To: design team
Subject: kick-off, battery pack test system

Our customers test traction battery packs at the end of their lines and burn the energy in resistor banks. They pay for it twice, once for power and once for cooling. We want to offer a regenerative battery pack test system: a floor cabinet that charges and discharges a pack and returns the energy to the grid. We expect to sell 200 a year. Factory cost must stay under 30,000 euros.

**Pack side.** Packs reach 1,000 V. We need 150 A in both directions and 60 kW continuously. The pack is not earthed and must stay isolated from the mains. Its two power cables end in M12 lugs, and each hangs 2 kg on its terminal. Its sense leads have 4 mm safety plugs. Power, sense and data leads (LAN, USB, nine-pin serial) all connect from the front.

**Mains side.** 3 x 400 V ±10%, 50 Hz, with neutral and earth, fused at 125 A. The cable is 40 mm thick, lies on the hall floor and must not bend tighter than five diameters.

**Place.** The hall is at 0 to 40 °C and can take 7 kW of heat from each cabinet. A bay is 1,100 mm wide and 650 mm deep over everything that sticks out. Neighbours stand close on both sides, and the space above is open. Open doors may reach at most 600 mm in front of the cabinet. The way in has a doorway 2,100 mm high and a goods lift for 1,000 kg. Maintenance must be able to wheel the cabinet out of its bay.

**Safety.** It must not tip at 10°, standing or on wheels. Live parts are to be finger-safe (IP20) all over. Everything inside that stores charge must fall below 60 V within 5 s of a stop.

Processes and suppliers are open.

The designer's answer:

**What 60 kW in both directions asks for**

I rate the output as asked, at 1,000 V, 150 A and 60 kW. I estimate the loss at 6 kW. The mains current is then 66,000 / (√3 × 400) = 95 A, or 106 A at 10% undervoltage, inside the 125 A fuses. A DC link at 1,050 V lies above every pack, so the output stage always steps down to charge and up to discharge.

The mechanical cases are 900 kg hanging from the lifting eyes, the same mass on wheels, and a 2 kg cable on each terminal.

**Isolating the pack with iron**

The pack can be isolated by a mains-frequency transformer, or by a small high-frequency one between two more bridges. The second is much lighter, but it adds semiconductors, drivers and control. The lift allows 1,000 kg, so the cost target decides for the plain transformer, at an estimated 385 kg.

Each limb is 100 x 160 mm, about 0.0154 m² of steel. With 48 turns on 231 V the flux density is 231 / (4.44 × 50 × 48 × 0.0154) = 1.41 T. The secondary gives 600 V to a three-leg bridge, which feeds the link or returns its power.

**Three storeys in one bay**

Transformer, line reactor and two output chokes measure 584 + 344 + 2 × 234 = 1,396 mm side by side over their clamps. Only 880 mm is free between the posts. The transformer therefore stands on the base, and the reactor and chokes stand on a bolted shelf at 805 mm. Both power stacks hang above them at the rear, with switchgear and controls on plates in front. The lifting eyes end at 1,830 mm.

The heaviest piece is lowest, but the cabinet is shallow. I estimate the centre of mass 750 mm up and 260 mm behind the frame's front. A 10° tilt needs 750 × tan 10° = 132 mm of base on either side of it. With their wheels turned inward, the front castors touch the floor 112 mm back, which gives 148 mm, and the rear ones 418 mm back, which gives 158 mm. That is why the rear pads stand 50 mm out behind the frame. At 25 mm only 133 mm would be left, which is too close for an estimate.

**A frame that carries 385 kg across 880 mm**

The frame is welded from S235 tube, 60 mm square for corner posts and base. Two bearers with 5 mm walls carry the transformer. Even with its weight at mid-span, each sees 1,900 N × 880 / 4 = 418 N m. That is about 25 N/mm² with the bolt holes taken off.

A bought enclosure would still need this frame inside it. Tube needs only a saw, jigs and templates. Holes for pieces that span two members are drilled after welding, so weld distortion does not shift them.

**One coil for reactor and chokes**

A single output leg would need a 150 A choke with a winding of its own. Two legs at 75 A, switched half a period apart, cancel part of each other's ripple. They also let the chokes use the reactor's coil: 28 turns of 8 x 4 mm strip, at 75 / 32 = 2.3 A/mm². All seven coils, their formers and their 4 mm gap spacers are alike.

The cores are 0.2 mm steel because they carry 5 kHz ripple. At about 600 sheets a core and three cores a cabinet, we use 360,000 E and U sheets a year, which pays for stamping dies. The transformer's strips are sheared.

The link runs at 1,050 V. Transistor modules for 1,200 V would leave 150 V for switching overshoot, so I take 1,700 V modules.

**Air in at the front, out at the roof**

Neighbours block the sides. Air enters four perforated panels low in the doors, passes the windings, rises through two finned heat sinks and leaves through four roof fans. Each panel has 192 holes of 12 x 12 mm, and all four panels together open 0.11 m². The fans are rated at 800 m³/h each in free air. If they deliver 1,200 m³/h in all, the air warms by 6,000 / (1.2 × 1,005 × 0.333) = 15 K. Water cooling would shrink the sinks, but it adds a pump, a second heat exchanger and leaks beside 1,000 V.

**Two doors, and sockets that look down**

One door would reach about 950 mm into the aisle. Two reach 476 mm in front of the frame. Each carries nine hollow wedges of 1.5 mm sheet, 18 mm deep above and 48 mm below. Data sockets sit in the undersides, so their leads hang straight down. Heavy cables stay off the doors: the output bars and sense sockets are in the fixed plinth.

The mains gland stands on a box, with its mouth 256 mm above the ground. A 40 mm cable bent sideways, toward the cabinet's middle, at 200 mm to its axis fits under it. Bent straight to the front, it would meet the base's front tube.

**Dead within five seconds**

A relay that closes without power puts 330 Ω across 3,780 µF. From 1,050 V to 60 V takes 330 × 0.00378 × ln 17.5 = 3.6 s. Every stop also trips the main breaker. If a mains contactor has welded, the relay waits about 0.3 s for that, which makes 3.9 s. A separate 22 kΩ resistor does the same in about four minutes if the first path fails.

The pack keeps the output end live even when the machine is off, so clear polycarbonate hoods cover the inner ends of the bars and the DC plate. In front, a clear shroud and a tray enclose the bars and the pack's lugs.

**What 200 a year allows**

Covers, doors and wedges are laser-cut and folded DC01, powder coated. Press tools would not pay at 3,600 wedges a year in several cut-out patterns. Mounting plates are galvanised sheet and need no paint. Straight busbars are sawn, drilled and plated copper. Guards are cut from clear sheet, and the folded ones are bent hot with 4 mm inside radii.

We buy modules, capacitors, contactors, breakers, fuses, fans, hinges, latches, castors, feet and eyes. Each castor carries 350 kg, against 225 kg as an even share. On an uneven floor two diagonal ones could take 450 kg each, so stronger castors must replace them.

**Order of assembly**

1. Weld, drill and coat the frame, then fit castors and feet.
2. Crane the transformer in from behind, bolt the shelf in above it, and set reactor and chokes on the shelf.
3. Build the power stacks on the bench and slide them onto guide pins from the front.
4. Fit the equipped plates, then wiring and guards.
5. Hang the doors, then fit roof, sides and rear covers.

**Check against the memo**

- 1,000 V and 150 A: met by rating, with a 1,050 V link and 2 × 75 A. 60 kW continuously: the transformer's 75 kVA cover the 66 kW drawn, but the temperatures aren't shown. The heat run is to be tested.
- Isolation: met by the transformer. The voltage test is to be done on every unit.
- 125 A supply: 106 A at low mains by calculation, to be tested with the loss. Mains 10% high: met, with 1.41 × 1.1 = 1.55 T in steel that saturates near 2 T, and a secondary peak of 660 × √2 = 933 V under the link's 1,050 V.
- Cable bend: met, if the cable first runs sideways under the cabinet.
- 7 kW of heat: 6 kW estimated, to be tested. Running at 0 to 40 °C: to be tested.
- Bay width: met, 1,000 mm with the doors shut. Depth: met, 601 mm from the stop button's guard to a rear castor turned outward.
- No air through the sides: met.
- Doorway: met, 1,830 mm. Lift: met by estimate, 900 kg of the 1,000 kg allowed, to be weighed.
- Door reach: met, 476 mm. The left door's stop-button guard then stands 61 mm beyond the cabinet's side and the right door 30 mm, so the cabinet must stand 11 to 20 mm to the right of the bay's middle.
- Wheeling out: castor load met on a level floor only. Over a sill two castors could be overloaded, so all four must be rated for at least 450 kg. Their height and trail may alter the base. The push is to be tested.
- 10° tilt: met on wheels by estimate, with 148 - 132 = 16 mm of base to spare in front and 158 - 132 = 26 mm behind. Not shown standing: the rear feet's axes are 400 mm back, which leaves 140 - 132 = 8 mm to spare, too little on an estimated centre of mass. Their 70 mm bases add up to 32 mm, if they do not swivel. Before release the centre of mass must be worked out from the pieces' masses, or the rear feet moved back or given rigid bases. Castors for 450 kg must keep this base and clear the feet. To be tested with the doors latched.
- IP20: met with the output shroud on and both cables in place. The two output bars stand 48 mm proud and would be bare without it. It comes off only with a tool. The tray under it has 24.5 mm holes, which pass lugs up to 24 mm wide. Beside a 13 mm cable they leave 11.5 mm, too little for a 12 mm test finger; a thinner cable needs a sleeve. An empty hole lets a finger reach the bar. This stays open until plugs for the holes are added; till then the output may be switched on only with both cables in place. Insulating boots for the pack's lugs, for work with the shroud off, are not in the model yet and must be added too.
- 60 V in 5 s: 3.6 + 0.3 = 3.9 s by calculation, with a welded contactor and rated values. With resistance and capacitance both 10% high it is 4.6 s, where 390 Ω would take 5.4 s. This is to be tested. The resistor's pulse load, 2.1 kJ from a peak of 3.3 kW, is to be checked. The mains filter stays live until the breaker is opened. Every stop therefore trips the breaker, which also cuts the controls. The contactor board does this only as the stop begins: the breaker is closed again behind an open door, which would otherwise trip it at once. How fast the filter and the 24 V supply then discharge is to be timed.
- 2 kg on each terminal: met. 20 N acts 16 mm in front of the bushing, which is under 1 N/mm² in the 10 x 40 mm bar.
- M12 lugs, sense plugs and data leads at the front: met.
- 30,000 euros: not costed. All pieces and the labour must be priced before release. The plain transformer, the shared coil, air cooling and folded parts without press tools serve it.

Some service is awkward. The bridge fuses are reached from behind, so the cabinet must be wheeled out. The transformer leaves only after the shelf. The grid-side stack leaves only after the control plate. Large sheets do not fit the tumbler, so their edges must be brushed.

The model below still has the 350 kg castors. It cannot be released until castors for at least 450 kg are chosen, and their height, trail and places are checked.

design.py (build123d, millimetres) builds the pieces and their assembly, and ends with product, the parts list, where each made piece names the folder of its shop programs. Its other words: bodies: what moves as one, the first standing still; joins: how the copies of a body hold; joints: a tree, each at 0 in the pose drawn; stops: copies that meet at the end of a range; loops: pins that close a linkage; cables: drawn only; order: each copy with the way it comes from, and how far; show: about six seconds of the product at work; along: threaded on before the wire is fixed; yearly: how many are made in a year; spec: the ratings, loads, sizes and flows of such a product; drives: what moves each axis; tools: tool points with their payload. Part 1 of 8:

FILE: design.py
"""Regenerative battery pack test system, 60 kW, 1000 V, 150 A. The frame's front face is y = 0."""

import math
from collections import namedtuple

from build123d import *


SIDES = (-1, 1)
CLEAR = {3: 3.4, 4: 4.5, 5: 5.5, 6: 6.6, 8: 9, 10: 11, 12: 13.5, 16: 17.5}
COARSE = {5: 6.5, 6: 7.5}  # for screws into the welded frame
PITCH = {3: 0.5, 4: 0.7, 5: 0.8, 6: 1, 8: 1.25, 10: 1.5, 12: 1.75, 16: 2}
CLINCH_HOLE = 8.7  # for a self-clinching nut M6
WELD_NUT_HOLE = 7  # for the collar of a weld nut DIN 929 M5
FRAME_PLAY = 3  # each way, in the slots that take up a welded frame's errors
EDGE_BREAK = 0.3  # brushed onto the cut edges that a hand meets, on pieces too large to tumble


def grid(xs, ys):
    return [(x, y) for x in xs for y in ys]


def pair(apart, middle=0):
    return (middle - apart / 2, middle + apart / 2)


def row(count, pitch, middle=0):
    return [middle + (k - (count - 1) / 2) * pitch for k in range(count)]


def shifted(points, *origins):
    return [(x + u, y + v) for x, y in origins for u, v in points]


# ---- Welded frame
WIDTH = 1000
DEPTH = 435
BASE_Z, TOP_Z = 105, 1763
TUBE, TUBE_R = 60, 2
BASE_WALL, POST_WALL, RAIL_WALL = 5, 4, 3
SPAN, SIDE_SPAN = WIDTH - 2 * TUBE, DEPTH - 2 * TUBE
DECK_Z, HEAD_Z = BASE_Z + TUBE, TOP_Z - TUBE
OPENING_H, MID_Z = HEAD_Z - DECK_Z, (BASE_Z + TOP_Z) / 2
POST_X, POST_YS = (WIDTH - TUBE) / 2, (TUBE / 2, DEPTH - TUBE / 2)
BASE_RAIL_Z = BASE_Z + TUBE / 2
ANCHOR_ZS = (BASE_RAIL_Z, BASE_RAIL_Z + 45)  # M8, for floor brackets
CLEAT_XS = row(6, 60, 236)  # M8, for the battery cables' cleats; two of them hold the output shroud
PAD_W, PAD_T = 197, 10
PAD_D = 150
REAR_PAD_OUT = 50  # the rear castors stand this far back, so that on its wheels too the cabinet stands at 10 degrees
PAD_Z = BASE_Z - PAD_T
SILL_Z, SILL_H, SILL_D = 257, 40, 30
CENTRE_POST_ZS = (SILL_Z + SILL_H / 2, HEAD_Z)
UPRIGHT, UPRIGHT_Y = 40, 235
UPRIGHT_X = (SPAN + UPRIGHT) / 2
SHELF_Z = 805
SEAT_L, SEAT_T, SEAT_XS, SHELF_L = 50, 10, pair(20, 28), SPAN - 2  # the shelf is bolted in once the transformer has been craned in
NUT_BAR_T, BASE_BAR_W, SHELF_BAR_W, NUT_BAR_L = 10, 40, 30, SPAN - 16
RAIL_H, RAIL_D, RAIL_ZS, RAIL_HOLES = 40, 20, (1200, 1620), 22
BACK_RAIL_Y, STACK_RAIL_Z, DUCT_RAIL_Z, DUCT_RAIL_H = 420, 1240, 1600, 80
CABLE_RAIL_Y, CABLE_RAIL_Z, GUARD_RAIL_Z = 47.5, 470, 690
FLOOR_T, FLOOR_YS = 3, (30, 421)
FLOOR_Z = DECK_Z + FLOOR_T
BAFFLE_Z, BAFFLE_T, BAFFLE_SLOTS, BAFFLE_SLOT_L = DUCT_RAIL_Z + DUCT_RAIL_H / 2, 2, row(12, 28), 34
RISER_X = -13
GROMMET_AT, GROMMET_HOLE = (RISER_X, 145), 28
STRIP_W, STRIP_T = 25, 6
TAB_W, TAB_L, TAB_T, TAB_R, TAB_HOLE = 25, 34, 6, 8, 22
EYE_X, EYE_YS, EYE_WASHER_T = 460, (32, DEPTH - 32), 3
EYE_BLOCK, EYE_BLOCK_H = TUBE - 2 * POST_WALL - 0.2, 25

# ---- Feet and castors
FOOT_X, FOOT_Y = 464, 45
FOOT_D, FOOT_RIM, FOOT_H, FOOT_HEX = 70, 28, 46, 22
CASTOR_AT = (368, 86)
REAR_FOOT_Y, REAR_CASTOR_AT = 35, (362, 41 - REAR_PAD_OUT)  # from the back
CASTOR_H, CASTOR_TRAIL, CASTOR_PLATE_T, WHEEL_D, WHEEL_W = 94, 26, 4, 72, 48
CASTOR_HOLES = grid(pair(80), pair(60))
CASTOR_TURNS = (90, 270, 140, 270)
AXLE = (CASTOR_TRAIL, 0, WHEEL_D / 2 - CASTOR_H)

# ---- Covers
SHEET, SEAM = 1.5, 1.5
SIDE_X = WIDTH / 2 - 4
STRIP_X = SIDE_X - SHEET - STRIP_T / 2
SIDE_SCREWS = grid(pair(SIDE_SPAN - STRIP_W), row(5, 365))
REAR_W, REAR_H = WIDTH - 20, OPENING_H / 2 - 2
COVER_LIP, LIP_GAP, LIP_RELIEF = 15, 3, 2
REAR_ZS, REAR_SCREWS = pair(OPENING_H / 2, MID_Z), grid(pair(2 * POST_X), row(3, 345))
LINER_T, LINER_W, STIFFENER_T, STIFFENER_BAR = 2, 620, 6, 40  # in the lower rear cover, behind the transformer
ROOF_T, ROOF_SCREW_XS = 2, row(4, 260)
GRILLE_RADII, GRILLE_SLOT, GRILLE_WEB = row(7, 8, 68), 6, 6  # ISO 13857 allows slots of 6 from 10 above the blades
PLINTH_ZS = (DECK_Z + SEAM, SILL_Z - SILL_H / 2 - SEAM)
PLINTH_Z = sum(PLINTH_ZS) / 2
PLINTH_TAB_W, PLINTH_SCREW_ZS = 20, (183, 229)
PLINTH_SCREWS = grid(pair(SPAN - PLINTH_TAB_W), [z - PLINTH_Z for z in PLINTH_SCREW_ZS])

# ---- Doors and slats; on a door x runs across, y up and z out of the leaf's face
SLAT_W, SLAT_H, SLAT_PITCH, SLAT_ROWS, DOOR_GAP = 468, 168, 169, 9, 16
SLAT_TOP, SLAT_FOOT = 18, 48
SLAT_RETURN, SLAT_R = 14, 1
SLAT_TILT = math.degrees(math.atan2(SLAT_FOOT - SLAT_TOP, SLAT_H))
SLAT_YS = row(SLAT_ROWS, SLAT_PITCH)
STUD_XS, STUD_YS = pair(340), pair(SLAT_H - 18)
VENT_ROWS, SIGNAL_ROW, LINK_ROW, SWITCH_ROW, DISPLAY_ROW = (0, 1), 3, 4, 5, 6
DIAMOND, DIAMOND_PITCH, DIAMOND_ROWS, DIAMOND_COLUMNS = 12, 24, 11, 17
DOOR_X, DOOR_Y, DOOR_Z = (SLAT_W + DOOR_GAP) / 2, -16, 1002
LEAF_H = (SLAT_ROWS - 1) * SLAT_PITCH + SLAT_H
LEAF_T, LEAF_LIP, LIP_NOTCH, OPENING_R = 2, 12, 10, 8
INTAKE_W, INTAKE_YS = 390, (-50, 52)
MAT_W, MAT_H, MAT_T, MAT_R = 464, 166, 8, 4
RETAINER_W, RETAINER_T, RETAINER_BAR, RETAINER_HOOK, RETAINER_SCREW_Y = 320, 1, 14, 5, 61
SEAL_XS, SEAL_ZS, SEAL_W, SEAL_T = (17, 454), (262, 1738), 12, 17
HINGE_Y, HINGE_W, HINGE_L, HINGE_PIN, HINGE_RING, HINGE_LIFT, HINGE_FLAT = -7, 12, 30, 7, 1, 22, 5  # weld-on hinge 12 x 60
HINGE_X = DOOR_X + SLAT_W / 2 - 3  # so near the door's edge that its lip passes the post by 2.7 or more
HINGE_END = 4  # the barrel's rounded end
HINGE_NOTCH = (-HINGE_L - HINGE_LIFT - 6, HINGE_L + 1)
HINGE_ZS = (310, 642, 1090, 1540)  # the second stands level with the stay and takes its pull
LATCH_ZS = row(3, 609, 981)
CAM_L, CAM_W, CAM_T = 30, 14, 5
CAM_GRIP, CAM_LAND, CAM_SEAT, CAM_RAMP = 10, 2, 18, 4.4
LATCH_BOSS, LATCH_FLATS = 15, 13
DOOR_SWING = 90
STAY_Z, STAY_ARM, STAY_W, STAY_T, STAY_PIN, STAY_PLAY = 660, 200, 18, 3, 8, 0.3
PIVOT_SHOULDER, END_SHOULDER, GLIDE_DS, GLIDE_T = 5, 20, (16, 8.4), 1.6  # the stay slides between nylon washers
SPRING_D, SPRING_WIRE, SPRING_COILS, SPRING_FREE = 12, 1.6, 4, 20  # 15 N/mm and 92 N as fitted: the stay holds its door with 2 N m
SPRING_L = END_SHOULDER - STAY_T - 2 * GLIDE_T
RIB_XS, RIB_END = (-233, 163), 10  # from the stay's pin
STAY_PIVOT = (SPAN / 2 - TAB_HOLE, 15)
STAY_END = (HINGE_X - STAY_ARM, DOOR_Y + LEAF_T + TAB_HOLE)
STAY_OPEN = (HINGE_X - (STAY_END[1] - HINGE_Y), HINGE_Y - STAY_ARM)
STRAP_X, STRAP_Z, STRAP_DROP = 320, 615, 60  # each earth strap hangs in a loop from the door to a tab on the post
INTERLOCK_Z, INTERLOCK_W, INTERLOCK_T, INTERLOCK_HOLES = 1670, 26, 13, grid([0], pair(22))
INTERLOCK_L, INTERLOCK_SEAT, INTERLOCK_GAP, INTERLOCK_PAD_W = 36, 10, 3, 30  # switch and magnet meet face to face
MAGNET_X = (TUBE + INTERLOCK_PAD_W) / 2
LEAD_SLOT, LEAD_SLOT_Y, TRIM_L, TRIM_H, TRIM_T = (380, 26), -45, 360, 8, 1
LEAD_SLOT_YS = [SLAT_YS[k] + LEAD_SLOT_Y for k in (SIGNAL_ROW, LINK_ROW, DISPLAY_ROW)]
DOOR_CABLE, DOOR_CABLE_AT, STOP_CABLE_AT = 5, (-150, 58), (-186, 105)  # where they turn up beside the hinge
STOP_CLIP_X, STOP_CLIP_Y = -40, 127
CLIP_PAD_Y, CLIP_PAD_Z = 18, 1480  # on the left post
LOOP_R, LOOP_LEAN, LOOP_TURN = 10 * DOOR_CABLE, 60, 25  # service loops: 40 longer than the open door needs

# ---- Controls, from the middle of a slat's face
OVERLAY_W, OVERLAY_H, OVERLAY_T = 380, 72, 1
TAPE_T, TAPE_INSET = 0.5, 1  # foam tape lets the overlay grow on the steel
DISPLAY_X, DISPLAY_W, DISPLAY_H, DISPLAY_R, DISPLAY_RIM = -96, 140, 44, 4, 6
KNOB_X, KNOB_D, KNOB_H, KNOB_LIFT = 22, 46, 14, 2.5
KNOB_R, KNOB_CROWN, KNOB_SKIRT, DIMPLE_AT, DIMPLE_R, DIMPLE_DEEP = 1.5, 37, 11.5, (8, 3), 12, 2.5
SHAFT_D, SHAFT_L, SHAFT_FLAT, SHAFT_ROUND, SHAFT_HOLE, KNOB_RECESS = 6, 15, 1.5, 8, 7.5, 9  # of the encoder
KNOB_BORE, GRUB_Z, GRUB_L, INSERT_D, INSERT_L, INSERT_AT = SHAFT_D + 0.3, 7, 20, 5, 8, KNOB_D / 2 - 0.5  # the set screw enters from below
ENCODER_LUGS, ENCODER_SLOT = grid([KNOB_X], pair(11.2)), (2.8, 1.5)
KEY_W, KEY_H, KEY_PROUD = 11, 7, 1.5
KEYS = grid(row(4, 15, 90) + row(3, 15, 152), row(4, 11, -7))
KEY_MAT, KEY_WEB, KEY_RISE, KEY_STROKE, KEY_PILL, KEY_DRAFT = 1.2, 0.8, 1.2, 1, 5, 1
KEY_MARGINS, KEY_RIM = (11, 9), 2
PANEL_DEEP, PANEL_POSTS = 8, grid((-183, -8, 50, 183), pair(58))
SWITCH_Y, LAMP_XS, LAMP_HOLE = 8, row(3, 50, -106), 16.2
STOP_X, STOP_HOLE, STOP_TRAVEL = 22, 22.3, 5
SWITCH_OPENING = ((LAMP_XS[0] - 25, STOP_X + 35), 70)  # in the leaf
GUARD_FOOT, GUARD_RIM, GUARD_H, GUARD_NOTCH, GUARD_T = 74, 88, 40, 48, 2
PORT_Z = 36  # a plug 16 thick has 57 of length before it meets the slat below
TOGGLE_AT, TOGGLE_PIVOT, TOGGLE_TILT = (-14, -6), 6.9, 12
Port = namedtuple("Port", "w d proud pitch places out", defaults=[0])
BUS_PORT = Port(30, 10, 8, 44, [(LINK_ROW, -164)])
SERIAL_PORT = Port(15.8, 7.9, 4.5, 25, [(SIGNAL_ROW, -97), (SIGNAL_ROW, -33)])  # nine-pin D-sub, shell E of IEC 60807-3
SERIAL_CUTOUT, JACK_D, JACK_PITCH, JACK_H = (20.5, 11.4), 2.85, 0.635, 4.8  # for mounting from behind; jack posts 4-40 UNC
NETWORK_PORT = Port(16, 14, 0, 27, [(LINK_ROW, 130), (LINK_ROW, 176), (SIGNAL_ROW, -150)], -1.5)  # RJ45
USB_PORT = Port(15, 8, 0, 27, [(LINK_ROW, -100)])
SIGNAL_PORT = Port(64, 9, 0, 74, [(SIGNAL_ROW, 54), (SIGNAL_ROW, 153)])  # 16 ways at 3.81
PORTS = (BUS_PORT, SERIAL_PORT, NETWORK_PORT, USB_PORT, SIGNAL_PORT)

# ---- DC output: the bars end behind the slats' edge, so they have only the first hole of a bar end 40, 13.5 at 20 from the end
OUTPUT_XS, OUTPUT_Z, OUTPUT_H, OUTPUT_T, OUTPUT_PROUD = (281, 371), 198, 40, 10, 48
OUTPUT_HOLE_Y = 20 - OUTPUT_PROUD
OUTPUT_POST_Y, OUTPUT_LUG_Y, OUTPUT_END = 85, 125, 140
BUSHING_W, BUSHING_YS, BUSHING_T = 52, (-26, 36), 12
SPIGOT_W, SPIGOT_H, SPIGOT_L, SLOT_PLAY, BUSHING_SCREWS = 28, 52, 12, 0.4, grid(pair(40), [30])
SLOT_RELIEF, RELIEF_INSET, BUSHING_THREAD = 5, 1.3, 10.7
BRACKET_W, BRACKET_FOOT, BRACKET_H, BRACKET_HOLES = 50, 30, 45, grid([-20], pair(34))

# ---- Wound parts
Core = namedtuple("Core", "limbs limb stack window_w window_h gap coil_h flange wall bolt rod bolt_y")
TRANSFORMER = Core(3, 100, 160, 110, 320, 0, 290, 50, 6, 12, 10, 110)  # 75 kVA, 400 / 600 V, 48 / 72 turns, 1.41 T; 1.65 T at 440 V and 47 Hz
REACTOR = Core(3, 60, 120, 50, 150, 4, 130, 35, 4, 10, 8, 80)  # 28 turns, 1.7 mH, 64 A
CHOKE = REACTOR._replace(limbs=2)  # 2 x 28 turns, 3.4 mH, 75 A
CLAMP_END = 32
LAP_STEPS = (3, 6, 9, 12, 15)  # how far the mitres of each packet of the core are set off
FORMER, PRIMARY, BARRIER, SCREEN, SECONDARY, SMALL_COIL = (1, 4), (4, 19), (19, 21), (21, 22), (30, 48), (4, 18)  # from the limb's faces
STICK_W, STICK_INSET, BLOCK_SHARE = 12, 10, 0.4
END_MARGIN, TAIL_XS = 12, (30, 50)  # the formers' collars give 16 of creepage to the limb; the primary's tails pass through them
TAIL_PLAY = 2  # at each side of a tail, in its collar's notch
SCREEN_EARTH_AT = (28, -26)  # on the terminal clamp, from each limb
TRANSFORMER_AT = (-110, 295, FLOOR_Z)
SHELF_Y = UPRIGHT_Y + REACTOR.bolt_y
SHELF_BACK = SHELF_Y + REACTOR.bolt_y + UPRIGHT / 2
REACTOR_X, CHOKE_XS = -250, (70, 315)
TERMINAL_OFF, COIL_SWITCH_L, COIL_SWITCH_T, COIL_SWITCH_DROP = 45, 22, 5, 40
FILTER_CAN_AT, FILTER_CAN_H, FILTER_BLOCK, FILTER_CAN_POLES = (380, 262), 165, (44, 42, 35), row(3, 14)
FILTER_BUNDLE, FILTER_BUNDLE_X = 11, 245
Cased = namedtuple("Cased", "length w h")  # a resistor with leads, and a foot at each end
CASED_FOOT, CASED_FOOT_T = 12, 3
DAMPER, DAMPERS = Cased(165, 20, 40), grid([345], row(3, 38, 367))
GLAND_AT, GLAND_THREAD, GLAND_PITCH, GLAND_SHANK = (-278, 100), 63, 1.5, 15
GLAND_BOX, GLAND_OPENING = 100, (92, 80)  # the gland stands on a box, so that its cable turns out over the ground at five diameters
GLAND_BOX_H, GLAND_PLATE_T = 95, 8
GLAND_Z = FLOOR_Z + GLAND_BOX_H + GLAND_PLATE_T
MAINS_CABLE, DC_CABLE, LEAD_CABLE = 40, 13, 9
SENSE_WIRE, WIRE, HEAVY_WIRE, MAINS_CORE, MAINS_WIRE = 2.5, 3, 5, 10, 11  # across: 0.75, 1.5, 6 and twice 35 mm2
CLIP_T, CLIP_W, CLIP_LEG, CLIP_FOOT = 2.5, 12, 9, 2.6
LEAD_BACK = SHELF_BACK + CLIP_T + LEAD_CABLE / 2  # the leads of reactor and chokes rise behind their clamps
BRACE_T, BRACE_W, BRACE_END, BRACE_EDGE, BRACE_HOLE, BRACE_INSET = 10, 50, 18, 11, 10, 24
FUSE_SHELF_W = 170  # the reactor's brace reaches over its yoke, and carries the bridge's fuses
BRIDGE_FUSES, BRIDGE_FUSES_Y = (107, 126, 77), -63  # three poles for fuses 22 x 58
FUSE_ENTRY, FUSE_SHOULDER, FUSE_NOSE, FUSE_FOOT_T, FUSE_FOOT_HOLES = 30, 50, 70, 4, grid(pair(124), [0])
BOND_BAR_T = 3
MAINS_CLEAT_POST, DOOR_CLEAT_POST, DC_CLEAT_POST, WIRE_CLEAT_POST = 20, 25, 60, 55
PRIMARY_CLEATS = grid((-200, 55), [0])  # on the guard rail
SENSE_CABLE, SENSE_THREAD, SENSE_SHANK, SENSE_BACK = 7, 12, 18, 40
SENSE_SOCKETS = grid(pair(30, 165), [227])  # for the pack's sense leads: in the plinth beside the output, under the slats' edge
SENSE_CABLE_AT = (190, CABLE_RAIL_Y + RAIL_D / 2 + DC_CLEAT_POST + CLIP_T + SENSE_CABLE / 2)
FILTER_WIRE_ZS, WIRE_CLEATS = row(3, 15, 7), [(0, 0), (0, 210), (1, 210)]  # on the terminal clamp; each clip's wire and place

# ---- Power stacks, from the middle of the stack plate's face
BAY_X, PLATE_W, PLATE_T, PLATE_LIP = 235, 400, 3, 18
STACK_Z, STACK_H = 1410, 370
STACK_SCREWS = grid(pair(378), (-170, 176))
STACK_PINS, STACK_PIN, STACK_PIN_L = grid(pair(378), [160]), 8, 60  # a stack hangs on these while its screws go in
STACK_EARTH_AT, RAIL_EARTH_XS = (188, -62), pair(26)
CAN_D, CAN_H, CAN_POST, CAN_PITCH, CAN_HOLE = 86, 136, 6, 32, 13
CAN_XS, CAN_Y, CAN_TERMINALS = row(4, 96), -115, grid([0], pair(CAN_PITCH))
MODULE_L, MODULE_W, MODULE_H, MODULE_BASE, MODULE_PITCH = 106.4, 61.4, 30.5, 3, 28  # module 62
MODULE_HOLES = grid(pair(48), pair(93))
GRID_LEGS, BATTERY_LEGS, MODULE_Y = row(3, 100), row(2, 200), 60
LINK_Z = CAN_H + CAN_POST
SINK_L, SINK_H, SINK_Y, SINK_BASE = 200, LINK_Z - MODULE_H, 85, 16
FINS, FIN_PITCH, FIN_T, FIN_H = 79, 4, 1, 94  # 0.017 K/W and 80 Pa at 600 m3/h; at 5 kHz a leg loses 650 W, and its chips stay under 135 C
SINK_W = (FINS - 1) * FIN_PITCH + FIN_T
CHEEK_T, CHEEK_FOOT, CHEEK_HOLE, CHEEK_YS = 2, 24, 14, pair(110)
CHEEK_SCREWS, CHANNEL_W = grid(CHEEK_YS, [SINK_H - SINK_BASE / 2]), SINK_W + 2 * CHEEK_T
CHEEK_THREAD, MODULE_THREAD, BLEED_THREAD, DRIVER_THREAD = 14, 12.5, 10, 8
SINK_SCREWS = shifted(grid(pair(SINK_W + 2 * CHEEK_HOLE), CHEEK_YS), (0, SINK_Y))
PHASE_Y, MINUS_Y, PLUS_Y = row(3, MODULE_PITCH)  # a module's terminals 1, 2 and 3; the last lies beside the gate tabs
LINK_W, LINK_T, FILM_T, FILM_RIM, LINK_LIFT = 344, 2, 1, 8, 3  # the plus plate stands 9 over the cans
BUSH_D, PLUS_BUSH_DS, LINK_RELIEF = 12, (15, 10), 42  # 15 of creepage from pole to pole
LINK_YS, LINK_EDGE, LINK_R = (CAN_Y - 45, CAN_Y + 44, 15), 8, 6  # its foot, the end of its wide part, the root of the modules' tongues
LINK_TONGUE, LINK_SLIT, LINK_SLIT_END = 70, 3, -20
LINK_GRIP = LINK_LIFT + 2 * LINK_T + FILM_T
LINK_TAB_X, PLUS_TAB_Y, MINUS_TAB_Y, LINK_BAR_T = 190, 0, -45, 3
RETURN_X, RETURN_Z, LINK_CLIP_X = 20, 1254, -44
PILLAR_H, LEAD_DROP, SNUBBER_TAB = 18, 50, 1
LEAD_XS = [side * BAY_X + x - LEAD_DROP for side, legs in zip(SIDES, (GRID_LEGS, BATTERY_LEGS)) for x in legs]
HALL_H, HALL_HOLES, HALL_WINDOW = 16, grid(pair(28), [0]), RAIL_D / 2 + CLIP_T + LEAD_CABLE / 2
HALL_OPENING = (20, 14)  # it passes the lead's lug
GATE_TABS = grid((-13, -8, 8, 13), [MODULE_L / 2 - 3])  # upper gate and emitter, lower emitter and gate
THERMOSTAT_X, THERMOSTAT_Y, THERMOSTAT_H, THERMOSTAT_EAR, THERMOSTAT_HOLES = 146, 100, 12, 0.6, grid([0], pair(24))
DRIVER_Y, BLEED_AT = 152, (0, 92)
DUMP, DUMP_AT, DUMP_RELAY_AT = Cased(110, 80, 15), (0, 25), (0, 150)
DUCT_H, DUCT_EAR, DUCT_Z = 43, 22, BAFFLE_Z - 22
DUCT_SCREWS = grid(pair(CHANNEL_W + DUCT_EAR + 3), [0])
FAN, FAN_T, FAN_BORE, FAN_HUB, FAN_BLADES = 200, 60, 192, 84, 7
FAN_XS, FAN_Y, FAN_HOLES = row(4, 216), 265, grid(pair(170), pair(170))

# ---- Switchgear plates, from the middle of each plate's face
PLATE_Y = UPRIGHT_Y - UPRIGHT / 2 - PLATE_T
PLATE_RAIL_Y = PLATE_Y + PLATE_T + RAIL_D / 2
GEAR_Z, GEAR_H, CONTROL_Z, CONTROL_H = 977, 444, 1410, 418
PLATE_SCREW_XS = pair(350)
GEAR_SCREWS, CONTROL_SCREWS = grid(PLATE_SCREW_XS, pair(GEAR_H - 20)), grid(PLATE_SCREW_XS, pair(CONTROL_H - 20))
BAR_W, BAR_T, LOW_POST, HIGH_POST, POST_THREAD = 20, 5, 30, 60, 12
BREAKER_AT, BREAKER, POLE_PITCH, POLE_Y, HANDLE_PIVOT, HANDLE_TILT = (-73, 10), (105, 165, 86), 35, 72, 70, 15
BREAKER_HOLES, BREAKER_SEAT = grid(pair(POLE_PITCH), pair(90)), 20
MAINS_XS = row(5, POLE_PITCH, BREAKER_AT[0] - POLE_PITCH)  # earth, neutral, three phases
MAINS_STEP = 45
MAINS_Y = BREAKER_AT[1] - POLE_Y - MAINS_STEP
Device = namedtuple("Device", "w h d nose shoulder")  # DIN foot, on a rail 35 x 7.5
END_STOP, TERMINAL = Device(6, 45, 28, 30, 20), Device(5.2, 47.7, 42, 33.4, 31.5)
ARRESTER, SMALL_BREAKER, FUSE_HOLDER = Device(49, 98, 68, 45, 44), Device(53.4, 85, 68, 45, 44), Device(54, 81, 60, 45, 44)
SMALL_CONTACTOR, MAIN_CONTACTOR = Device(45, 85, 97, 51, 67.9), Device(70, 140, 152, 84, 106.4)
SUPPLY, SAFETY_RELAY = Device(85, 125, 128, 110, 115), Device(22.5, 100, 115, 80, 95)
MONITOR, EARTH_TERMINAL = Device(45, 85, 88, 45, 70), TERMINAL._replace(w=6.2)
SAFETY_POLES, SAFETY_TIERS = row(4, 5), row(3, 23, 45)  # twelve terminals at each end
Rail = namedtuple("Rail", "at length screws devices")
MAINS_RAIL = Rail((98, -70), 184, pair(150), [END_STOP, FUSE_HOLDER, SMALL_CONTACTOR, MAIN_CONTACTOR, END_STOP])
SURGE_RAIL = Rail((-160, 40), 68, pair(25), [END_STOP, ARRESTER, END_STOP])
DC_RAIL = Rail((-48, -93), 118, pair(75), [END_STOP, EARTH_TERMINAL, MONITOR, FUSE_HOLDER, END_STOP])
FILTER_RAIL = SURGE_RAIL._replace(at=(240, 262), devices=[END_STOP, FUSE_HOLDER, END_STOP])  # on the floor
CONTROL_RAIL = Rail((-85, -80), 202, pair(150), [END_STOP, SMALL_BREAKER, SUPPLY, SAFETY_RELAY, *[TERMINAL] * 4, END_STOP])  # terminals bridged in pairs: 24 V, 0 V
BRIDGE_Y, BRIDGE_PIN, BRIDGE_DEEP = 11, 2, 12
DIN_H, DIN_RECESS, DIN_PITCH = 7.5, 5.5, 25
FILTER_AT, FILTER, FILTER_HOLES = (148, 112), (76, 150, 110), grid([0], pair(170))
FILTER_POLES, FILTER_TAP, FILTER_FOOT = row(3, MAIN_CONTACTOR.w / 3), 26, 2
RESISTOR_HOLES, RESISTOR_FOOT, RESISTOR_TAG = [(-17.5, -18.5), (17.5, 18.5)], 4, (43, 13)
RESISTOR_L, RESISTOR_BORE = 65, 17
AC_RESISTORS, DC_RESISTOR = grid([52], row(3, 52, 112)), (-105, -165)
POLE_XS = [x - BAY_X for x in OUTPUT_XS]  # plus, minus
FEED_YS, TRANSDUCER_Y, DC_CONTACTOR_Y, DC_CONTACTOR_PITCH = (190, 160), 120, 62, 36
FUSE_Y, FUSE_PITCH, FUSE_BLADE, FUSE_LINK = -81, 110, 4, 70
EAR_HOLES, EAR_T = grid(pair(70), [0]), 5
OUTPUT_CAN_AT, CAP_GRIP, CAP_H, CAP_WALL = (-110, 10), 14, 20, 1.5
RELAY_AT, RELAY, RELAY_TAB = (-151, -88), (54, 36, 48), (-12, 26, 30)
SHIELD_T, SHIELD_Z, HOOD_T, HOOD_R = 3, 100, 2, 4  # flat guards; folded ones
MAINS_SHIELD, INLET_SHIELD, CORE_NOTCH = ((-192, 107), (-12, 190)), ((-162, -16), -216), (11, 60)  # over breaker and resistors; round the incoming bars
WIRE_NOTCH, TAP_NOTCH_Y = (11.6, 44), 23
MAINS_SHIELD_POSTS = [(-178, 174), (-18, 174), (40, 6), *grid(pair(2 * POLE_PITCH, -90.5), [-204])]
DC_SHIELD, CAN_WINDOW, CAN_SLOT = ((-217, 185), (-226, 287)), 95, ((0, 74), 9)
DC_SHIELD_POSTS = [*grid((-180, 172), [-165]), *grid((-10, 172), [147]), (-150, 200)]
BARRIER_FOOT, BARRIER_SCREWS, LUG_PASSAGE = (334, 28), grid(pair(290), [-208]), 22
SHIELD_R, HANDLE_SLOT = 5, (24, 44)
BAY_SHIELD_H, BAY_SHIELD_SCREWS = 200, grid(pair(340), [0])
OUTPUT_SHIELD, OUTPUT_SHIELD_Z, OUTPUT_SHIELD_FOOT, UNDER_SILL = ((212, 415), (34, 175)), 80, 23, 24  # from the floor
OUTPUT_SHIELD_SCREWS = grid((198, 429), (72, 146))
SHROUD_X, SHROUD_W, SHROUD_POST = sum(OUTPUT_XS) / 2, 172, 50
SHROUD_YS, TRAY_YS = (-28, 101), (-28, 15)  # heights from the middle of the plinth rail
SHROUD_DEEP, PACK_LUG_PASSAGE = SHROUD_POST + HOOD_T - 1, 24.5
TRAY_HOLES = [(x - SHROUD_X, 0) for x in CLEAT_XS[3:]]
SHROUD_SCREWS = TRAY_HOLES[::2]  # the middle thread stays free for a cleat
CABLE_GAP = 8  # between the riser and the stack guard
Trunk = namedtuple("Trunk", "length w h screws")  # slotted wiring duct
RISER, CONTROL_TRUNK, DC_TRUNK = Trunk(860, 40, 80, row(3, RAIL_ZS[1] - RAIL_ZS[0])), Trunk(380, 25, 80, pair(300)), Trunk(180, 25, 60, pair(120))
DOOR_TRUNK = Trunk(380, 40, 40, pair(240))
CONTROL_TRUNK_AT, DC_TRUNK_AT, DOOR_TRUNK_AT = (0, 20), (-102, 173), (6, -130)
TRUNK_WALL, TRUNK_SLOT, TRUNK_PITCH = 1.5, 6, 10
PLATE_EARTH_AT, DC_EARTH_AT, DC_BOND_Y, UPRIGHT_EARTH_Z = (-105, -175), (170, -50), 25, 1120
Lug = namedtuple("Lug", "hole palm t barrel bore length")
LUG_25, LUG_35, LUG_50, MODULE_LUG = Lug(8.4, 16, 3, 10, 7, 38), Lug(8.4, 17, 3, 12, 8.2, 40), Lug(8.4, 20, 3, 14, 10, 44), Lug(6.4, 14, 3, 10, 7, 38)
LOCK_WASHER_T = 0.8
RING_8, RING_6 = Lug(8.4, 14, 1, 6, 3.6, 24), Lug(6.4, 12, 1, 6, 3.6, 22)
TAP_8, TAP_6 = Lug(8.4, 14, 0.8, 4.6, 2.4, 22), Lug(6.4, 11, 0.8, 4.6, 2.4, 20)
BOND_8, BOND_6, BOND_CABLE, BOND_AT = Lug(8.4, 15, 2.5, 8.5, 5.5, 36), Lug(6.4, 13, 2.5, 8.5, 5.5, 34), 8, (-230, 24)
FRAME_BOND_AT = (-POST_X, UPRIGHT_Y - UPRIGHT / 2, 700)  # a tab on the left upright
ANGLED_REACH, ANGLED_H = 9, 15  # of a ring terminal that is bent up
FUSED_TAP_D, FUSED_TAP_XS, TAP_CRANK = 11, (11, 52), 8

# ---- Boards, with the middle of each plug
Board = namedtuple("Board", "w h plugs")
BOARD_T, BOARD_POST, BOARD_EDGE, BOARD_HOLE = 1.6, 8, 5, 3.2
CREEPAGE = 7.2  # reinforced insulation at 1100 V on a lacquered board
CHANNEL_XS, DRIVER_BARRIER, CONVERTER_OFF, DESAT_Y, DESAT_PITCH, GATE_PITCH = pair(35), 3, 10, -11, 12.7, 3.96
DRIVER_BOARD = Board(92, 60, {"chain": grid(pair(36), [23]), "gate": grid(CHANNEL_XS, [-24]), "collector": [(2 * CHANNEL_XS[0] - DESAT_PITCH / 2, DESAT_Y)]})
SENSE_CONVERTERS = grid(row(3, 25, 6.5), [9])
SENSE_BOARD = Board(100, 70, {"input": grid(row(6, 12.5), [-30]), "link": [(0, 27)]})  # inputs: plus and minus in turn
PROTECTION_BOARD = Board(170, 140, {"sense": grid([68], pair(10, -45)), "transducer": [(73, -30)], "thermal": grid([75], row(3, 10, -10)), "leg": grid([73], row(5, 10, 30)),
                                    "control": [(-76, 0)], "contactor": [(25, -58)], "monitor": [(66, -60)]})
CONTROL_BOARD = Board(170, 140, {"protection": [(76, 0)], "supply": [(55, -58)], "driver": grid(pair(30, 10), [-58]), "door": [(-77, 20)]})
SUPPLY_BOARD = Board(150, 90, {"inlet": [(-66, 15)], "fan": grid([60], row(4, 20)), "control": [(-35, 33)]})
CONTACTOR_BOARD = Board(150, 90, {"inlet": [(-66, -20)], "steady": [(-69, 10)], "coil": grid([54], row(6, 13, -2)), "protection": [(-35, 38)],
                                  "trip": [(67, 30.5)], "monitor": [(67, -8.5)]})
INTERFACE_BOARD = Board(240, 100, {"link": grid((88, 32, -76, -94), [-41]), "signal": [*grid((52, 15, -13, -37), [-41]), (-92, -24)], "toggle": [(-61, -41)],
                                   "lamp": grid(row(3, -15, 65), [43]), "panel": [(-20, 43)], "door": [(112, -5)]})
PANEL_BOARD = Board(380, 70, {"link": [(KNOB_X, -28)]})
INLET_PITCH, SMALL_PITCH, TOGGLE_PLUG_PITCH = 5.08, 3.81, 2.5
ON_CONTROL_PLATE = [(CONTROL_BOARD, (-100, 115)), (PROTECTION_BOARD, (100, 115)), (SUPPLY_BOARD, (110, -45)), (CONTACTOR_BOARD, (110, -143))]
SENSE_BOARD_ATS, INTERFACE_BOARD_AT = grid(pair(78, -112), [108]), (10, 25)
INTERFACE_POSTS = grid(row(3, INTERFACE_BOARD.w / 2 - BOARD_EDGE), pair(80))

# ---- Ways that a piece's z can point, and the faces of a slat
FRONT, BACK, RIGHT, DOWN = Rot(90, 0, 0), Rot(-90, 0, 0), Rot(0, 90, 0), Rot(180, 0, 0)
SLAT_FACE = Pos(0, 0, (SLAT_TOP + SLAT_FOOT) / 2) * Rot(-SLAT_TILT, 0, 0)
SLAT_UNDER = Pos(0, -SLAT_H / 2, PORT_Z) * FRONT
HERE, MIDDLE = Location(), [(0, 0)]
STANDING, CUT = (Align.CENTER, Align.CENTER, Align.MIN), Mode.SUBTRACT


# ======== Features, used inside a BuildPart. A size is (from, to), or one number about the middle.


def span(size):
    return sorted(size) if isinstance(size, (tuple, list)) else pair(size)


def block(x, y, z, at=MIDDLE, on=HERE, mode=Mode.ADD):
    (x0, x1), (y0, y1), (z0, z1) = span(x), span(y), span(z)
    with Locations(*[on * Pos(u + x0, v + y0, z0) for u, v in at]):
        Box(x1 - x0, y1 - y0, z1 - z0, align=Align.MIN, mode=mode)


def rounded(x, y, z, radius, at=MIDDLE, on=HERE, mode=Mode.ADD):
    (x0, x1), (y0, y1), (z0, z1) = span(x), span(y), span(z)
    with BuildSketch(Plane(on * Pos((x0 + x1) / 2, (y0 + y1) / 2, z0))) as outline:
        with Locations(*at):
            RectangleRounded(x1 - x0, y1 - y0, radius)
    extrude(outline.sketch, z1 - z0, mode=mode)


def boss(d, z, at=MIDDLE, on=HERE, mode=Mode.ADD):
    z0, z1 = span(z)
    with Locations(*[on * Pos(u, v, z0) for u, v in at]):
        Cylinder(d / 2, z1 - z0, align=STANDING, mode=mode)


def holes(d, z, at=MIDDLE, on=HERE):
    boss(d, z, at, on, CUT)


def slots(d, z, at=MIDDLE, on=HERE, turn=0):
    z0, z1 = span(z)
    with BuildSketch(Plane(on * Pos(0, 0, z0))) as outline:
        with Locations(*at):
            SlotCenterToCenter(2 * FRAME_PLAY, d, turn)
    extrude(outline.sketch, z1 - z0, mode=CUT)


def hexagon(flats, z, on=HERE, mode=Mode.ADD):
    z0, z1 = span(z)
    with BuildSketch(Plane(on * Pos(0, 0, z0))) as outline:
        RegularPolygon(flats / 2, 6, major_radius=False)
    extrude(outline.sketch, z1 - z0, mode=mode)


def prism(points, plane, z, mode=Mode.ADD):
    z0, z1 = span(z)
    with BuildSketch(plane.offset(z0)) as outline:
        Polygon(*points, align=None)
    extrude(outline.sketch, z1 - z0, dir=plane.z_dir, mode=mode)


def turned(points):
    """A profile of (radius, z), revolved about z."""
    with BuildSketch(Plane.XZ) as profile:
        Polygon(*points, align=None)
    revolve(profile.sketch, Axis.Z)


def folded(points, t, plane, z, radius=None):
    """Sheet that lies to the left of a line of corners, bent at each with the given inside radius."""
    radius, (z0, z1) = radius or t, span(z)
    line = [Vector(p) for p in points]
    normals = [Vector(a.Y - b.Y, b.X - a.X).normalized() for a, b in zip(line, line[1:])]
    turns = list(zip([normals[0], *normals], [*normals, normals[-1]]))
    other = [p + (m + n) * (t / (1 + m.dot(n))) for p, (m, n) in zip(line, turns)]
    with BuildSketch(plane.offset(z0)) as section:
        Polygon(*[(p.X, p.Y) for p in line + other[::-1]], align=None)
        for p, q, (m, n) in list(zip(line, other, turns))[1:-1]:
            for corner, r in zip((p, q) if m.cross(n).Z > 0 else (q, p), (radius + t, radius)):
                fillet(section.vertices().sort_by_distance(corner)[0], r)
    extrude(section.sketch, z1 - z0, dir=plane.z_dir)


def channel(across, t, lip):
    """Corners of a panel with its face on z = 0 and both edges folded to z = lip."""
    a = across / 2
    return [(-a, lip), (-a, -t), (a, -t), (a, lip)] if lip > 0 else [(a, lip), (a, 0), (-a, 0), (-a, lip)]


def tube(w, h, length, wall, on=HERE):
    rounded(w, h, length, TUBE_R, on=on)
    block(w - 2 * wall, h - 2 * wall, length, on=on, mode=CUT)


def cross_tube(deep, high, wall, length=SPAN):
    tube(high, deep, length, wall, RIGHT)


def skirt(axis, side, at, along, deep):
    """A guard's edge, folded down; at is the place of its inner face on that axis."""
    corners = [(at - side * (HOOD_R + 1), 0), (at, 0), (at, -deep)][::side]
    folded(corners, HOOD_T, *((Plane.XZ, [-end for end in along]) if axis == "x" else (Plane.YZ, along)), HOOD_R)


def d_shell(w, d, z, radius, on=HERE, mode=Mode.ADD):
    """The outline of a D-sub, w wide at its middle."""
    z0, z1 = span(z)
    with BuildSketch(Plane(on * Pos(0, 0, z0))) as outline:
        Trapezoid(w + d * math.tan(math.radians(10)), d, 80)
        fillet(outline.vertices(), radius)
    extrude(outline.sketch, z1 - z0, mode=mode)


def break_edges(cut_edges, brushed):
    """A piece that is not yet brushed has the square edges that laser and saw leave."""
    if brushed:
        chamfer(cut_edges, EDGE_BREAK)


def break_tube_ends(axis, brushed):
    break_edges([edge for end in faces().filter_by(axis) for edge in end.outer_wire().edges()], brushed)


def clip_reach(d):
    """From a P-clip's screw to the axis of its cable."""
    return d / 2 + CLIP_LEG


def in_bays(points, z, rail_z, rail_h):
    """Those screws of both bays' plates that fall on a rail, from the rail's middle."""
    return [(x, y) for x, y in shifted(points, *grid(pair(2 * BAY_X), [z - rail_z])) if abs(y) < rail_h / 2]


# ======== Frame: the M6 threads for plates and stacks are cut through both walls of their tube.
# Holes for what spans two members (covers, roof, plates, stacks, shelf, transformer) are drilled from templates after welding.


def make_front_post():
    with BuildPart() as post:
        tube(TUBE, TUBE, TOP_Z - BASE_Z, POST_WALL)
        holes(8, (0, TUBE), [(0, z - MID_Z) for z in ANCHOR_ZS], FRONT)
    return post.part


def make_rear_post():
    with BuildPart() as post:
        tube(TUBE, TUBE, TOP_Z - BASE_Z, POST_WALL)
        holes(5, (-TUBE, 0), [(0, z + y - MID_Z) for z in REAR_ZS for x, y in REAR_SCREWS if x > 0], FRONT)
    return post.part


def make_plinth_rail(brushed=True):
    with BuildPart() as rail:
        cross_tube(TUBE, TUBE, BASE_WALL)
        holes(8, (0, TUBE), grid(CLEAT_XS, [0]), FRONT)
        break_tube_ends(Axis.X, brushed)
        break_edges(faces().sort_by(Axis.Y)[0].inner_wires().edges(), brushed)
    return rail.part


def base_bolts():
    return [(TRANSFORMER_AT[0] + x, 0) for x in foot_xs(TRANSFORMER)]


def shelf_bolts():
    return grid([REACTOR_X + x for x in foot_xs(REACTOR)] + [at + x for at in CHOKE_XS for x in foot_xs(CHOKE)], [0])


def nut_bar(width, thread, bolts):
    """It lies under a bearer's upper wall, welded at both ends, and takes the wound parts' bolts."""
    with BuildPart() as bar:
        block(NUT_BAR_L, width, (-NUT_BAR_T, 0))
        holes(thread, (-NUT_BAR_T, 0), bolts)
    return bar.part


def make_base_nut_bar():
    return nut_bar(BASE_BAR_W, TRANSFORMER.rod, base_bolts())


def make_shelf_nut_bar():
    return nut_bar(SHELF_BAR_W, REACTOR.rod, shelf_bolts())


def make_base_bearer(brushed=True):
    with BuildPart() as bearer:
        cross_tube(TUBE, TUBE, BASE_WALL)
        break_tube_ends(Axis.X, brushed)
        holes(CLEAR[TRANSFORMER.rod], (0, TUBE), base_bolts())
        holes(CLEAR[TRANSFORMER.rod], (0, TUBE), shifted(cased_holes(DAMPER), (DAMPERS[-1][0], 0)))  # room for the last damping resistor's screws
    return bearer.part


def make_side_rail(brushed=True):
    with BuildPart() as rail:
        tube(TUBE, TUBE, SIDE_SPAN, POST_WALL, FRONT)
        break_tube_ends(Axis.Y, brushed)
    return rail.part


def make_top_rail():
    with BuildPart() as rail:
        cross_tube(TUBE, TUBE, RAIL_WALL)
        holes(5, (0, TUBE), grid(ROOF_SCREW_XS, [0]))
    return rail.part


def make_sill():
    with BuildPart() as sill:
        cross_tube(SILL_D, SILL_H, RAIL_WALL)
    return sill.part


def make_centre_post():
    foot, head = CENTRE_POST_ZS
    with BuildPart() as post:
        tube(TUBE, SILL_D, (0, head - foot), RAIL_WALL)
        holes(12, (0, SILL_D), [(0, z - foot) for z in LATCH_ZS], FRONT)  # M12 x 1
    return post.part


def make_upright():
    with BuildPart() as upright:
        tube(UPRIGHT, UPRIGHT, OPENING_H, RAIL_WALL)
        holes(6, UPRIGHT, [(0, UPRIGHT_EARTH_Z - MID_Z)], FRONT)  # earth screws, in front and behind
    return upright.part


def make_shelf_seat():
    with BuildPart() as seat:
        block((0, SEAT_L), UPRIGHT - 2 * TUBE_R, (-SEAT_T, 0))
        holes(CLEAR[8], (-SEAT_T, 0), grid(SEAT_XS, [0]))
    return seat.part


def shelf_bearer():
    cross_tube(UPRIGHT, TUBE, POST_WALL, SHELF_L)
    holes(CLEAR[REACTOR.rod], (0, TUBE), shelf_bolts())
    holes(8, (-TUBE, 0), [(side * (SPAN / 2 - x), 0) for side in SIDES for x in SEAT_XS])


def make_front_shelf_bearer():
    left, right = grid(pair(2 * BAY_X), [GEAR_Z - SHELF_Z + TUBE / 2])
    with BuildPart() as bearer:
        shelf_bearer()
        proud = shifted(MAINS_SHIELD_POSTS[-2:], left) + shifted(BARRIER_SCREWS + shifted(RESISTOR_HOLES[:1], DC_RESISTOR), right)
        holes(CLEAR[8], (0, UPRIGHT), proud, FRONT)  # room for what stands through the plates
        holes(6, UPRIGHT, in_bays(GEAR_SCREWS, GEAR_Z, SHELF_Z - TUBE / 2, TUBE), FRONT)
        holes(5, (0, UPRIGHT), [(RISER_X, RAIL_ZS[0] + RISER.screws[0] - SHELF_Z + TUBE / 2)], FRONT)
    return bearer.part


def make_rear_shelf_bearer():
    with BuildPart() as bearer:
        shelf_bearer()
        holes(5, (0, UPRIGHT), [(REACTOR_X + x - clip_reach(LEAD_CABLE), 0) for x in limb_xs(REACTOR)], BACK)
    return bearer.part


def plate_rail():
    cross_tube(RAIL_D, RAIL_H, RAIL_WALL)
    holes(6, RAIL_D, in_bays(grid(PLATE_SCREW_XS, pair(RAIL_HOLES)), 0, 0, RAIL_H), FRONT)
    holes(5, (0, RAIL_D), [(RISER_X, 0)], FRONT)


def make_plate_rail():
    with BuildPart() as rail:
        plate_rail()
    return rail.part


def make_sensor_rail():
    """The lower plate rail: it also carries the current sensor and the clip of each leg's lead."""
    with BuildPart() as rail:
        plate_rail()
        holes(4, (0, RAIL_H), shifted(HALL_HOLES, *grid(LEAD_XS, [0])))
        holes(5, (0, RAIL_D), [(x - clip_reach(d), 0) for x, d in (*grid(LEAD_XS, [LEAD_CABLE]), (LINK_CLIP_X, 2 * SENSE_WIRE))], BACK)
    return rail.part


def output_cable_xs():
    return [x + (OUTPUT_T + LUG_50.barrel) / 2 for x in OUTPUT_XS]


def cleat_xs():
    """Screws of the clips on the mains cable, both output cables, the sense cable and the filter capacitor's wires."""
    clipped = [(GLAND_AT[0], MAINS_CABLE), *grid(output_cable_xs(), [DC_CABLE]), (SENSE_CABLE_AT[0], SENSE_CABLE), (FILTER_BUNDLE_X, FILTER_BUNDLE)]
    return [x - clip_reach(d) for x, d in clipped]


def make_cable_rail():
    with BuildPart() as rail:
        cross_tube(RAIL_D, RAIL_H, RAIL_WALL)
        holes(5, (0, RAIL_D), grid(cleat_xs(), [0]), BACK)
    return rail.part


def make_guard_rail():
    with BuildPart() as rail:
        cross_tube(RAIL_D, RAIL_H, RAIL_WALL)
        holes(5, (0, RAIL_D), in_bays(BAY_SHIELD_SCREWS, 0, 0, RAIL_H), FRONT)
        holes(5, (0, RAIL_H), PRIMARY_CLEATS)
    return rail.part


def make_stack_rail():
    with BuildPart() as rail:
        cross_tube(RAIL_D, RAIL_H, RAIL_WALL)
        holes(6, RAIL_D, in_bays(STACK_SCREWS, STACK_Z, STACK_RAIL_Z, RAIL_H), FRONT)
        holes(6, RAIL_D, grid(RAIL_EARTH_XS, [0]), FRONT)
    return rail.part


def make_duct_rail():
    with BuildPart() as rail:
        cross_tube(RAIL_D, DUCT_RAIL_H, RAIL_WALL)
        holes(6, RAIL_D, in_bays(STACK_SCREWS, STACK_Z, DUCT_RAIL_Z, DUCT_RAIL_H), FRONT)
        holes(STACK_PIN, RAIL_D, in_bays(STACK_PINS, STACK_Z, DUCT_RAIL_Z, DUCT_RAIL_H), FRONT)
        holes(5, (0, RAIL_D), in_bays(DUCT_SCREWS, DUCT_Z, DUCT_RAIL_Z, DUCT_RAIL_H), FRONT)
    return rail.part


def corner_pad(foot_y, castor_x, castor_y, out=0):
    """From the cabinet's corner; turned over, it serves the other hand."""
    with BuildPart() as pad:
        block((0, PAD_W), (-out, PAD_D), PAD_T)
        holes(16, PAD_T, [(WIDTH / 2 - FOOT_X, foot_y)])
        holes(8, PAD_T, shifted(CASTOR_HOLES, (WIDTH / 2 - castor_x, castor_y)))
    return pad.part


def make_corner_pad():
    return corner_pad(FOOT_Y, *CASTOR_AT)


def make_rear_corner_pad():
    return corner_pad(REAR_FOOT_Y, *REAR_CASTOR_AT, REAR_PAD_OUT)


def make_eye_block():
    with BuildPart() as plug:
        rounded(EYE_BLOCK, EYE_BLOCK, EYE_BLOCK_H, POST_WALL)
        holes(16, EYE_BLOCK_H, [(POST_X - EYE_X, EYE_YS[0] - POST_YS[0])])
    return plug.part


def bracket_places():
    return [(x - OUTPUT_T / 2 - LOW_POST, OUTPUT_POST_Y) for x in OUTPUT_XS]

def make_floor_plate():
    through = (0, FLOOR_T)
    with BuildPart() as floor:
        block(SPAN - 2, FLOOR_YS, through)
        holes(CLEAR[TRANSFORMER.rod], through, shifted(foot_holes(TRANSFORMER), TRANSFORMER_AT[:2]))
        holes(CAN_HOLE, through, [FILTER_CAN_AT])  # masked below: the can is earthed by its stud
        holes(CLINCH_HOLE, through, shifted(BRACKET_HOLES, *bracket_places()))
        holes(5, through, OUTPUT_SHIELD_SCREWS + rail_holes(FILTER_RAIL) + shifted(cased_holes(DAMPER), *DAMPERS))
        rounded(*GLAND_OPENING, through, 5, [GLAND_AT], mode=CUT)
    return floor.part


def make_gland_box():
    with BuildPart() as box:
        tube(GLAND_BOX, GLAND_BOX, (0, GLAND_BOX_H), RAIL_WALL)
    return box.part


def make_gland_plate(bore=GLAND_THREAD):
    """Tapped for a gland M63 x 1.5, which is tightened from above and needs no locknut."""
    with BuildPart() as plate:
        rounded(GLAND_BOX - 2, GLAND_BOX - 2, (-GLAND_PLATE_T, 0), TUBE_R)
        holes(bore, (-GLAND_PLATE_T, 0))
    return plate.part


def make_air_baffle():
    """The floor of the fans' plenum, open over the heat sinks. Its front wall keeps fingers from the fans, and draws air past the boards."""
    through, high = (0, BAFFLE_T), HEAD_Z - BAFFLE_Z - 1
    front, back = SILL_D + 1, BACK_RAIL_Y - RAIL_D / 2
    with BuildPart() as baffle:
        folded([(front, high), (front, 0), (DEPTH - 1, 0)], BAFFLE_T, Plane.YZ, SPAN - 1)
        block(2 * STRIP_X - STRIP_T - 1, pair(SIDE_SPAN - 1, DEPTH / 2), through)
        block(UPRIGHT + 1, UPRIGHT + 1, through, grid(pair(2 * UPRIGHT_X), [UPRIGHT_Y]), mode=CUT)
        rounded(SINK_W - 3, (back - SINK_H + 2, back - 2), through, 5, grid(pair(2 * BAY_X), [0]), mode=CUT)
        holes(GROMMET_HOLE, through, [GROMMET_AT])
        with BuildSketch(Plane.XZ.offset(-front)):
            with Locations(*shifted(grid(BAFFLE_SLOTS, [high / 2]), *grid(pair(2 * BAY_X), [0]))):
                SlotOverall(BAFFLE_SLOT_L, GRILLE_SLOT, rotation=90)
        extrude(amount=-BAFFLE_T, mode=CUT)
    return baffle.part


def make_panel_strip():
    with BuildPart() as strip:
        block(STRIP_W, OPENING_H, (0, STRIP_T))
        holes(5, (0, STRIP_T), [(0, y) for x, y in SIDE_SCREWS if x > 0])
    return strip.part


def make_plinth_tab():
    with BuildPart() as tab:
        block(PLINTH_TAB_W, PLINTH_ZS[1] - PLINTH_ZS[0], (0, STRIP_T))
        holes(5, (0, STRIP_T), [(0, y) for x, y in PLINTH_SCREWS if x > 0])
    return tab.part


def make_weld_tab():
    with BuildPart() as tab:
        block((0, TAB_L), TAB_W, (-TAB_T, 0))
        fillet(tab.edges().filter_by(Axis.Z).group_by(Axis.X)[-1], TAB_R)
        holes(6, (-TAB_T, 0), [(TAB_HOLE, 0)])
    return tab.part


def make_interlock_pad():
    with BuildPart() as pad:
        block(INTERLOCK_PAD_W, INTERLOCK_L, (-STRIP_T, 0))
        holes(4, (-STRIP_T, 0), INTERLOCK_HOLES)
    return pad.part


def make_door_tab():
    """A rib across the leaf, deepest at the stay's pin; x points to the hinge."""
    far, near = RIB_XS
    with BuildPart() as rib:
        prism([(far, 0), (near, 0), (near, RIB_END), (TAB_W, TAB_L), (-TAB_W, TAB_L), (far, RIB_END)], Plane.XY, TAB_T)
        fillet(rib.edges().filter_by(Axis.Z).filter_by_position(Axis.Y, RIB_END - 1, TAB_L + 1), RIB_END / 2)
        holes(6, TAB_T, [(0, TAB_HOLE)])
    return rib.part


# ======== Covers


def cover(w, h, opening, screws, brushed):
    """A panel with a lip above and below, which go into the opening."""
    lip = opening - 2 * LIP_GAP
    with BuildPart() as panel:
        folded(channel(h, SHEET, -COVER_LIP), SHEET, Plane.YZ, lip)
        block(w, h - 6 * SHEET, (-SHEET, 0))
        for side in SIDES:
            block((side * (lip / 2 + LIP_RELIEF), side * w / 2), h, (-SHEET, 0))
        rim = faces().filter_by(lambda face: any(math.isclose(edge.length, SHEET) for edge in face.edges()))
        break_edges([edge for edge in rim.edges() if not math.isclose(edge.length, SHEET)], brushed)
        holes(COARSE[5], (-SHEET, 0), screws)
    return panel.part


def make_side_panel(brushed=True):
    return cover(SIDE_SPAN - 2 * SEAM, OPENING_H - 2 * SEAM, SIDE_SPAN - 2 * STRIP_W, SIDE_SCREWS, brushed)


def make_rear_cover(brushed=True):
    return cover(REAR_W, REAR_H, SPAN, REAR_SCREWS, brushed)


def stiffener_xs():
    """From the transformer's middle: a rib between each two coils, and one past the last. The rear post stands beside the first."""
    return [x + (TRANSFORMER.limb + TRANSFORMER.window_w) / 2 for x in limb_xs(TRANSFORMER)]


def stiffener_screws():
    return grid(stiffener_xs()[::2], pair(TRANSFORMER.window_h + STIFFENER_BAR))
